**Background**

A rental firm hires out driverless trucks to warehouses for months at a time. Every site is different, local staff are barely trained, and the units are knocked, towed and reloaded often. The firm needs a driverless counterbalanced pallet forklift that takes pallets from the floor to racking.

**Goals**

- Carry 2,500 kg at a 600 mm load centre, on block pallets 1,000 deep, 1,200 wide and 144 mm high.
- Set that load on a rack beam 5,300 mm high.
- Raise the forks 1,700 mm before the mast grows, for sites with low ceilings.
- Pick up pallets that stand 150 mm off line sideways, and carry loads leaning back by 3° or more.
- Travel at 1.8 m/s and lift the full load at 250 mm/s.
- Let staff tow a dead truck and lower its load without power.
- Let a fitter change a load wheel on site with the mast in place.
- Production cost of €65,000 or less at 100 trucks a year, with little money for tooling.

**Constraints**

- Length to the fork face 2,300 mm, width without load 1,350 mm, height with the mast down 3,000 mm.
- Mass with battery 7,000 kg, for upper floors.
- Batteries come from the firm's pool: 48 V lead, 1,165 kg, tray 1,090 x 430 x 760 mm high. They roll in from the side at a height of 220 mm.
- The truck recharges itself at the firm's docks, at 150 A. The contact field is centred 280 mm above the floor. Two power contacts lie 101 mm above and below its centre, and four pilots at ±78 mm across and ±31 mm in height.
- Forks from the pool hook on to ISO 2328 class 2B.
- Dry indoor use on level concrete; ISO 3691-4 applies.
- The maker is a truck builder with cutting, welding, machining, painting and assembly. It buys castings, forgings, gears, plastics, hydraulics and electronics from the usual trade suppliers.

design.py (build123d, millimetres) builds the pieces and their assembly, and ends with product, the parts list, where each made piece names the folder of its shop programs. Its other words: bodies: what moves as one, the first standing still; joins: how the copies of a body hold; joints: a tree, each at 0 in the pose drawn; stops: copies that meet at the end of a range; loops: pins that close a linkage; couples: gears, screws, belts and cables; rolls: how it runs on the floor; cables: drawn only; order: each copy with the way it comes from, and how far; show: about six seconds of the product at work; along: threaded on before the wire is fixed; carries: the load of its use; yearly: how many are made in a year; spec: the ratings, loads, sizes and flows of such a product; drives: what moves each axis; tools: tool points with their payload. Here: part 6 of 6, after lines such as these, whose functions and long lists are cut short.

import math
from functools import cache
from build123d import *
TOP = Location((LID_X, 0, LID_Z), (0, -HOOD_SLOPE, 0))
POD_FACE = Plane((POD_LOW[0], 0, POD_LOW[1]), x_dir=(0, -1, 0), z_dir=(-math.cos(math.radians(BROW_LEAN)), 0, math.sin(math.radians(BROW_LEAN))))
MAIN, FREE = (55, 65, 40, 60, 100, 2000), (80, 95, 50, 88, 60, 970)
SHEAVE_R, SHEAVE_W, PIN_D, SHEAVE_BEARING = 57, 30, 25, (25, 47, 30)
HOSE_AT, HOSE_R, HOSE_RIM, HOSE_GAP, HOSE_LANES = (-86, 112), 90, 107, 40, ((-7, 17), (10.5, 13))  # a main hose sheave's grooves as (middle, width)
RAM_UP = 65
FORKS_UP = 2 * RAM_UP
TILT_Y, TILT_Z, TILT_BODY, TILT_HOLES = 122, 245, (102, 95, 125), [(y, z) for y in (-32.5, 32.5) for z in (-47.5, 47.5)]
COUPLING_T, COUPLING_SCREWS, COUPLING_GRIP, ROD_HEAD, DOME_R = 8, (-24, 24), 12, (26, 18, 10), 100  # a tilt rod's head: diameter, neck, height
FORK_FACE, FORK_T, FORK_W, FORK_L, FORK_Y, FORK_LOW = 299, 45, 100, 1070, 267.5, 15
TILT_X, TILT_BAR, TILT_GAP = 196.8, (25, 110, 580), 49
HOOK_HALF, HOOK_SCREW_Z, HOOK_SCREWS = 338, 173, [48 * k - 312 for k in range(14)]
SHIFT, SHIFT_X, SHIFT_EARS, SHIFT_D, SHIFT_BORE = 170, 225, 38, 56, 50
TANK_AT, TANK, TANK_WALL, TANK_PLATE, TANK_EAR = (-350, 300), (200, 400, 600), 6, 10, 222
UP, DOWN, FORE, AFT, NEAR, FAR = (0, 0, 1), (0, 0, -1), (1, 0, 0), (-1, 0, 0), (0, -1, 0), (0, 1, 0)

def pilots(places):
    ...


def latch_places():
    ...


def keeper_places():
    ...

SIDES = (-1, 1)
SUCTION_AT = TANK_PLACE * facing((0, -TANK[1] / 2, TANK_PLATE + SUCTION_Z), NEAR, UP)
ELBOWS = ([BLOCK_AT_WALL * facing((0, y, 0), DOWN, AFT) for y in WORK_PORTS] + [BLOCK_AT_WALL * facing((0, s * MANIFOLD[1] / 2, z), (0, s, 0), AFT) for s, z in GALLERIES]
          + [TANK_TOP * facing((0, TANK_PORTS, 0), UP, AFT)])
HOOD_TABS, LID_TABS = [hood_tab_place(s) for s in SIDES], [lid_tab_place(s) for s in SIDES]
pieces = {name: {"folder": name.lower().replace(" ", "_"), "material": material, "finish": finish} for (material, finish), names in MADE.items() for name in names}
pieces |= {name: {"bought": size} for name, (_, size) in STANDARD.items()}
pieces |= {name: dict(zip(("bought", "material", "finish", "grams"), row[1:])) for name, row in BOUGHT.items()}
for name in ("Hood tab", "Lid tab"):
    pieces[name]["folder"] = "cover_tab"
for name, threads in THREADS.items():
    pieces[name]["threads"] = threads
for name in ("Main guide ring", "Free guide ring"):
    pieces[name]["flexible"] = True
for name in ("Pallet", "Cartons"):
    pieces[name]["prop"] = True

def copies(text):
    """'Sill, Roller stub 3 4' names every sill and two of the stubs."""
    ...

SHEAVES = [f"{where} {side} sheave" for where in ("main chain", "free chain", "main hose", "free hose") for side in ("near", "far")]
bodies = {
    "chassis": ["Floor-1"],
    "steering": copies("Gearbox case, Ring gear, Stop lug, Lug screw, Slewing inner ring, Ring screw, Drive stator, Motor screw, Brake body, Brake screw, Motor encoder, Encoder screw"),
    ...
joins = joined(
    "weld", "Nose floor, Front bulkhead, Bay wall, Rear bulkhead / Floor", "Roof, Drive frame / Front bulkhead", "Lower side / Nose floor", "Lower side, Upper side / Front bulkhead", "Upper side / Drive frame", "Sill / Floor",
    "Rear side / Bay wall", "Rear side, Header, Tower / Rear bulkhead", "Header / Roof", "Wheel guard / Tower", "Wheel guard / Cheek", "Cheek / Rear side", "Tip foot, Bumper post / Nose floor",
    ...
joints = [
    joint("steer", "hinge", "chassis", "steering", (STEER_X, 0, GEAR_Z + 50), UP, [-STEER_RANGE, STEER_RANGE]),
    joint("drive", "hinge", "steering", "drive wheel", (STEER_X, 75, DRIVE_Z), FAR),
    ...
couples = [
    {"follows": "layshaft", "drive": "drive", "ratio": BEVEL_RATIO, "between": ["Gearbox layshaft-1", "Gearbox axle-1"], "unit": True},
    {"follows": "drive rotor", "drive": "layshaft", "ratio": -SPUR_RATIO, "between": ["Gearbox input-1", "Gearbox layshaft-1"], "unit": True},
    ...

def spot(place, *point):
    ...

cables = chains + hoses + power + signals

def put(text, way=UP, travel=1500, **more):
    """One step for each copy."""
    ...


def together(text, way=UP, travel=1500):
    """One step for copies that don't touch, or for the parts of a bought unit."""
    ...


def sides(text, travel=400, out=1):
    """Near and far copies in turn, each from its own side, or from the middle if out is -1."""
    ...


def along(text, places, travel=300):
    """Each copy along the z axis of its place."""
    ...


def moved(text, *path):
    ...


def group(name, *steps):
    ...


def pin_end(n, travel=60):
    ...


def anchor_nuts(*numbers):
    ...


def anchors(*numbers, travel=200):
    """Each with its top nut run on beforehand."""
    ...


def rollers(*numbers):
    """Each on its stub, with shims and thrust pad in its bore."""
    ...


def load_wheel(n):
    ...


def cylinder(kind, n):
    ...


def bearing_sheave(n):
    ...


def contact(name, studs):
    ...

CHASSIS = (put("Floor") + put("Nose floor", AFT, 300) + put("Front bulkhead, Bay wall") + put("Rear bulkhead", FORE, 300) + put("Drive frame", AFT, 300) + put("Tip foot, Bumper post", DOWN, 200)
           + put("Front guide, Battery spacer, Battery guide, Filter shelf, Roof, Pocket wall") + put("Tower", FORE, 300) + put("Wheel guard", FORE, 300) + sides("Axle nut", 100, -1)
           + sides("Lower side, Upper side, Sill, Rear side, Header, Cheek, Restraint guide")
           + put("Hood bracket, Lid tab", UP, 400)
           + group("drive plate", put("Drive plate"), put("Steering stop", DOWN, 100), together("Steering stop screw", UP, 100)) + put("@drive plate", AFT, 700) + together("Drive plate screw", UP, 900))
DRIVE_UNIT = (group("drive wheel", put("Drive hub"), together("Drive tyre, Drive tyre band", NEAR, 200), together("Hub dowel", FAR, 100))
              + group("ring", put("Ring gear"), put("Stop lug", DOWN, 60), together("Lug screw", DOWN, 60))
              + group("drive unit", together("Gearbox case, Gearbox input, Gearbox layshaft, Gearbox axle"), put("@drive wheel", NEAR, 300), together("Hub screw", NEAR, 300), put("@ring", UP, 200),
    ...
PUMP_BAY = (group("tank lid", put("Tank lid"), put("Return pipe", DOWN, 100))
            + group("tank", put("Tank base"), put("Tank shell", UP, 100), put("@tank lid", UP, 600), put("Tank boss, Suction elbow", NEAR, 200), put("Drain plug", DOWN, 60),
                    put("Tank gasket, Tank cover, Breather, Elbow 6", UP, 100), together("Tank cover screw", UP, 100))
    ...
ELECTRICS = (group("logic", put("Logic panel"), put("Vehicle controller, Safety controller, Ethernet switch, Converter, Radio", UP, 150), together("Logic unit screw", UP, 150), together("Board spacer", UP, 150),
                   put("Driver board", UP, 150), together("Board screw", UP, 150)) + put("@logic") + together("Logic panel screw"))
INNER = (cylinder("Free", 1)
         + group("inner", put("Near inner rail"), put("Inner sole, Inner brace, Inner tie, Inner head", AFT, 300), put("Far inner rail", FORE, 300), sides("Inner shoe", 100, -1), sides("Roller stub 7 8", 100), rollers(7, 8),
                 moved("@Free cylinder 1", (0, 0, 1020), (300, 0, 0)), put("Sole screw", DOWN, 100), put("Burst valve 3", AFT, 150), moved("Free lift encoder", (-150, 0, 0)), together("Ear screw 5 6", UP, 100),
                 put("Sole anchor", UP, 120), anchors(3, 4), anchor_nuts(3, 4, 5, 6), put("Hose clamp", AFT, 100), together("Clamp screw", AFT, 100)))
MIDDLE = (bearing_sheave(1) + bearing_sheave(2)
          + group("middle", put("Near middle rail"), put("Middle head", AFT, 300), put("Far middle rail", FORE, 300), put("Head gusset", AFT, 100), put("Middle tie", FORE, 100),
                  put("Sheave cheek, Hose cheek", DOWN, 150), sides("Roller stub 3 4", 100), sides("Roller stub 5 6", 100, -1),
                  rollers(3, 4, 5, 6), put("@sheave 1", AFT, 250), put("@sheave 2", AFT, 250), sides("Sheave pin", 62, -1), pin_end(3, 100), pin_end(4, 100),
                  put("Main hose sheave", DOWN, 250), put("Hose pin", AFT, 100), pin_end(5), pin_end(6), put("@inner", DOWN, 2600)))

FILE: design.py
CARRIAGE = (group("tilt frame", put("Tilt bar 1"), put("Tilt web, Tilt arm", AFT, 100), put("Tilt bar 2", FORE, 100), sides("Pivot bush", 60), put("Tilt coupling", AFT, 60), together("Coupling screw", AFT, 60), put("Slide strip 1 3", UP, 60),
                  put("Slide strip 2", DOWN, 60), put("Slide pad", FORE, 60))
            + group("carriage", put("Carriage web"), put("Carriage ledge, Thrust plate", AFT, 200), sides("Carriage plate, Roller stub 9 10 11 12", 100), put("Ledge anchor", UP, 350), anchor_nuts(7, 8),
                    put("Carriage junction box, Selector valve", AFT, 200), together("Ear screw 1 2 3 4", AFT, 200), together("Tilt barrel 1, Tilt rod 1", FORE, 200), together("Tilt barrel 2, Tilt rod 2", FORE, 200),
                    together("Tilt screw", FORE, 200), moved("@tilt frame", (0, 0, 35), (200, 0, 0)), put("Pivot shaft", NEAR, 450), together("Pivot set screw", UP, 60), rollers(9, 10, 11, 12)))

CROSSHEAD = (bearing_sheave(3) + bearing_sheave(4)
             + group("crosshead", put("Crosshead"), put("Crosshead axle", NEAR, 250), put("@sheave 3", NEAR, 100), put("@sheave 4", FAR, 100), sides("Hose sheave", 60), pin_end(7), pin_end(8)))

MAST = (INNER + MIDDLE + CARRIAGE + CROSSHEAD + cylinder("Main", 1) + cylinder("Main", 2)
        + group("mast", put("Mast foot"), put("Outer rail, Roller plate", UP, 200), sides("Rail strap, Anchor gusset", 100), put("Anchor shelf, Middle hoop, Top hoop", AFT, 500),
                put("@Main cylinder 1", UP, 2600), put("@Main cylinder 2", UP, 2600), together("Base screw", DOWN, 100), together("Burst valve 1 2", AFT, 200), sides("Vent elbow", 100), anchors(1, 2, travel=600), anchor_nuts(1, 2),
                put("Shelf clamp", UP, 500), together("Shelf screw", UP, 500), put("Floor scanner, Lead clip", UP, 200), together("Floor scanner screw, Clip screw", UP, 200),
                put("@middle", UP, 2600), together("Rod screw", UP, 100), put("@top roller 1", UP, 200), put("@top roller 2", UP, 200),
                sides("Stub screw", 100), put("@carriage", UP, 2500), put("Carriage stop", FORE, 300), together("Carriage stop screw", FORE, 300), moved("@crosshead", (0, 0, 40), (300, 0, 0)),
                put("Chain keeper", FORE, 300), moved("Crosshead screw", (0, 0, 200), (300, 0, 0)), put("Mast sensor", NEAR, 100), together("Mast sensor screw", NEAR, 100)))
TOP_ROLLERS = sum((group(f"top roller {n}", put(f"Roller stub {n}"), rollers(n)) for n in (1, 2)), [])

FORKS = (sum((group(name.lower(), put(name), put(f"Hook bar {k + 1}", AFT, 60), [{"put": copies("Hook screw")[k * len(HOOK_SCREWS):][:len(HOOK_SCREWS)], "from": list(AFT), "travel": 60}])
              for k, name in enumerate(("Upper bar", "Lower bar"))), [])
         + group("backrest", put("Backrest"), sides("Backrest side", 100))
         + together("Shift barrel, Shift rod", FORE, 300) + together("Shift screw", FORE, 300) + put("@upper bar", NEAR, 1200) + put("@lower bar", NEAR, 1200) + sides("Fork", 500) + together("Fork lock screw", UP, 100)
         + put("@backrest", UP, 2400) + sides("Bar dowel, Bar screw, Shift rod screw", 100) + put("Fork scanner, Load sensor", FORE, 1200) + together("Heel screw", FORE, 1200))

BATTERY_BAY = (moved("Roller track 1", (0, 0, 90), (0, -1200, 0)) + moved("Roller track 2", (0, 0, 90), (0, -1200, 0)) + moved("Track screw", (0, 0, 110), (0, -1200, 0)) + put("Battery sensor", AFT, 60)
               + together("Ear screw 11 12", AFT, 60) + sides("Restraint sensor, Sensor nut 1 2", 100) + sum((moved(f"Sensor nut {n}", (0, -s * 30, 0), (200, 0, 0), (0, s * 400, 0)) for n, s in zip((3, 4), SIDES)), [])
               + together("Battery tray, Battery cells", NEAR, 1200) + moved("Restraint plate 1", (0, 0, 320), (0, -200, 0)) + moved("Restraint plate 2", (0, 0, 320), (0, 200, 0))
               + together("Battery socket, Battery plug", NEAR, 200) + together("Plug screw", NEAR, 200))

SLOPED, BROW = Plane(TOP).z_dir, POD_FACE.z_dir
CONTACTS = {"Wide contact 1": "1 2", "Wide contact 2": "3 4"} | {f"Small contact {n}": str(n + 4) for n in range(1, 5)}
COVERS = (moved("Corner scanner 1", (0, 0, 0.5), (-200, -200, 0)) + moved("Corner scanner 2", (0, 0, 0.5), (-200, 200, 0)) + moved("Corner scanner screw", (0, 0, 120), (-400, 0, 0))
          + sides("Side scanner, Side scanner screw", 100) + put("Bumper", DOWN, 100) + together("Bumper screw", DOWN, 100)
          + group("post", put("Post foot"), put("Post, Post cap, Scanner guard", UP, 100)) + put("@post") + together("Post screw")
          + put("Navigation scanner", UP, 300) + together("Navigation screw", UP, 300) + together("Spotlight, Spot lens", AFT, 200) + put("Look-down sensor, Post cover", AFT, 200) + put("Pendant", FORE, 200)
          + together("Post unit screw 1 2 3 4, Post cover screw", AFT, 200) + together("Post unit screw 5 6", FORE, 200) + sides("Side lamp, Blanking plug", 100)
          + sum((contact(name, studs) for name, studs in CONTACTS.items()), [])
          + group("contacts", put("Charge plate"), *(put(f"@{name}", AFT, 80) for name in CONTACTS), *(together(f"Contact {name}", FORE, 80) for name in ("bush", "washer", "nut")))
          + group("lower nose", put("Lower nose"), put("Nose tab, Hood tab", FORE, 300), put("@contacts", AFT, 100), together("Charge plate screw", AFT, 100), together("Power lug, Pilot lug", FORE, 60),
                  together("Lug nut", FORE, 60), put("Reflector", AFT, 100)) + put("@lower nose", AFT, 400) + together("Nose screw", UP, 1000)
          + group("top hood", put("Top hood"), put("Screw pad 3 4", FORE, 100), put("Screw pad 5 6", DOWN, 100)) + moved("@top hood", (0, 0, 260), (400, 0, 0), (0, -1300, 0))
          + group("nose hood", put("Nose hood"), put("Screw pad 1 2", FORE, 500)) + put("@nose hood", AFT, 500) + along("Nose hood screw", [p * Rot(180, 0, 0) for p in HOOD_TABS])
          + together("Latch 1, Latch keeper 1", BROW, 100) + together("Latch 2, Latch keeper 2", BROW, 100) + along("Latch screw", pilots(latch_places() + keeper_places()))
          + put("Button pad", SLOPED, 100) + together("Hood screw", SLOPED, 100) + put("Signal lamp, Reset button, Stop disc, Stop button 1 2", SLOPED, 100) + put("Lid", UP, 150) + together("Lid screw", FORE, 100)
          + sides("Lid side screw", 100)
          + group("pod", put("Screen pod"), together("Key switch, Key", BROW, 100), together("Key nut", -BROW, 100), put("Touchscreen", BROW, 100), together("Screen screw", BROW, 100))
          + put("@pod", AFT, 300) + together("Pod washer", AFT, 300) + together("Pod screw", AFT, 300)
          + group("collar", put("Post collar"), put("Antenna", UP, 100), put("Antenna nut", DOWN, 100)) + moved("@collar", (0, 0, 100), (400, 0, 0)) + together("Collar screw", SLOPED, 100))

order = (CHASSIS + put("Ballast slab", AFT, 700) + put("Slab nut 3 4 1 2", AFT, 600) + together("Slab bolt", DOWN, 400) + put("Ballast block", AFT, 600) + together("Block stud", UP, 400) + together("Block nut", UP, 100) + DRIVE_UNIT
         + load_wheel(1) + load_wheel(2) + sides("Axle cap, Axle screw", 300) + PUMP_BAY + ELECTRICS
         + TOP_ROLLERS + MAST + put("@mast", FORE, 600) + put("Mast shim", AFT, 100) + sides("Mast washer, Mast bolt", 300) + FORKS + BATTERY_BAY + COVERS + put("Pallet", FORE, 1200) + put("Cartons", UP, 1500))


def lifted(stage, height):
    """A lift's move, with the sheaves that its chains and hoses turn."""
    return {f"{stage} lift": height} | {name: -round(math.degrees(height / (HOSE_R + 5 if "main hose" in name else SHEAVE_R))) for name in SHEAVES if name.startswith(stage)}


product = {
    "name": "Driverless counterbalanced pallet forklift",
    "yearly": 100,
    "pieces": pieces,
    "bodies": bodies,
    "joins": joins,
    "joints": joints,
    "couples": couples,
    # Each tilt rod's head slides in a T-slot, and rocks about the centre of its dome
    "loops": [{"type": "slot", "between": ["tilt frame", f"{side} tilt rod"], "at": [TILT_X - COUPLING_T - DOME_R, s * TILT_Y, TILT_Z + FORKS_UP], "axis": list(FAR), "along": list(UP)} for s, side in zip(SIDES, ("near", "far"))],
    "stops": [
        {"joint": "main lift", "at": 0, "between": ["Main piston-1", "Main base-1"]}, {"joint": "main lift", "at": MAIN[5], "between": ["Main piston-1", "Main gland-1"]},
        {"joint": "free lift", "at": -RAM_UP, "between": ["Free piston-1", "Free base-1"]}, {"joint": "free lift", "at": FREE[5] - RAM_UP, "between": ["Free piston-1", "Free gland-1"]},
        *[{"joint": "side shift", "at": s * SHIFT, "between": ["Shift rod-1", "Shift barrel-1"]} for s in SIDES],
    ],
    # Lift, tilt and shift forces are the pistons' areas at 150 bar, and at the relief valve's 160 bar; their brakes are the seat and load-holding valves
    "drives": [
        {"joint": "drive", "by": ["Drive stator-1", "Drive rotor-1"], "rated": 580, "peak": 1500, "speed": 655, "brake": True},
        {"joint": "steer", "by": ["Steering motor-1", "Steering shaft-1"], "rated": 760, "peak": 1500, "speed": 58},
        {"joint": "main lift", "by": ["Main barrel-1", "Main rod-1"], "rated": 71300, "peak": 76000, "speed": 150, "brake": True},
        {"joint": "free lift", "by": ["Free barrel-1", "Free rod-1"], "rated": 75400, "peak": 80400, "speed": 150, "brake": True},
        {"joint": "tilt", "by": ["Tilt barrel-1", "Tilt rod-1"], "rated": 28500, "peak": 30400, "speed": 2, "brake": True},
        {"joint": "side shift", "by": ["Shift barrel-1", "Shift rod-1"], "rated": 24700, "peak": 26400, "speed": 80, "brake": True},
    ],
    "tools": [{"on": "Fork-1", "at": [FORK_FACE + 600, 0, FORK_LOW + FORK_T + FORKS_UP], "payload_kg": 2500}],
    "rolls": {"along": [1, 0, 0], "wheels": [["drive", "Drive tyre-1"], ["near wheel", "Load tyre-1"], ["far wheel", "Load tyre-2"]], "driven_by": "drive"},
    "cables": cables,
    "order": order,
    "show": [
        {"move": {"drive": 240, "tilt": 3}, "seconds": 1.5},
        {"move": lifted("free", FREE[5] - RAM_UP) | {"steer": 60}, "seconds": 1.5},
        {"move": lifted("main", 1400) | {"steer": 0}, "seconds": 1.5},
        {"move": {"side shift": 165, "tilt": 0}, "seconds": 0.8},
        {"move": lifted("main", 0) | {"side shift": 0}, "seconds": 1.2},
        {"move": lifted("free", 0) | {"drive": 0}, "seconds": 1.2},
    ],
    "carries": [{"on": ["Fork-1", "Fork-2"], "newtons": 24500}],
    # The barrels are rated for surges of 190 bar
    "spec": {"grams": 6124000, "volts": 48, "size": [None, None, 2705], "loads": [{"in": "Main barrel-1", "bar": 190}, {"in": "Free barrel-1", "bar": 190}],
             # The oil's way through the tank, from the return port to the suction port; hoses and bought valves carry it round the rest of the circuit
             "flows": [{"of": "oil", "bar": 0.5, "in": list(spot(ELBOWS[5], 0, 0, -TANK_PLATE - 20)), "out": list(spot(SUCTION_AT, 0, 0, -TANK_WALL - 20)), "bore": 8}]},
}
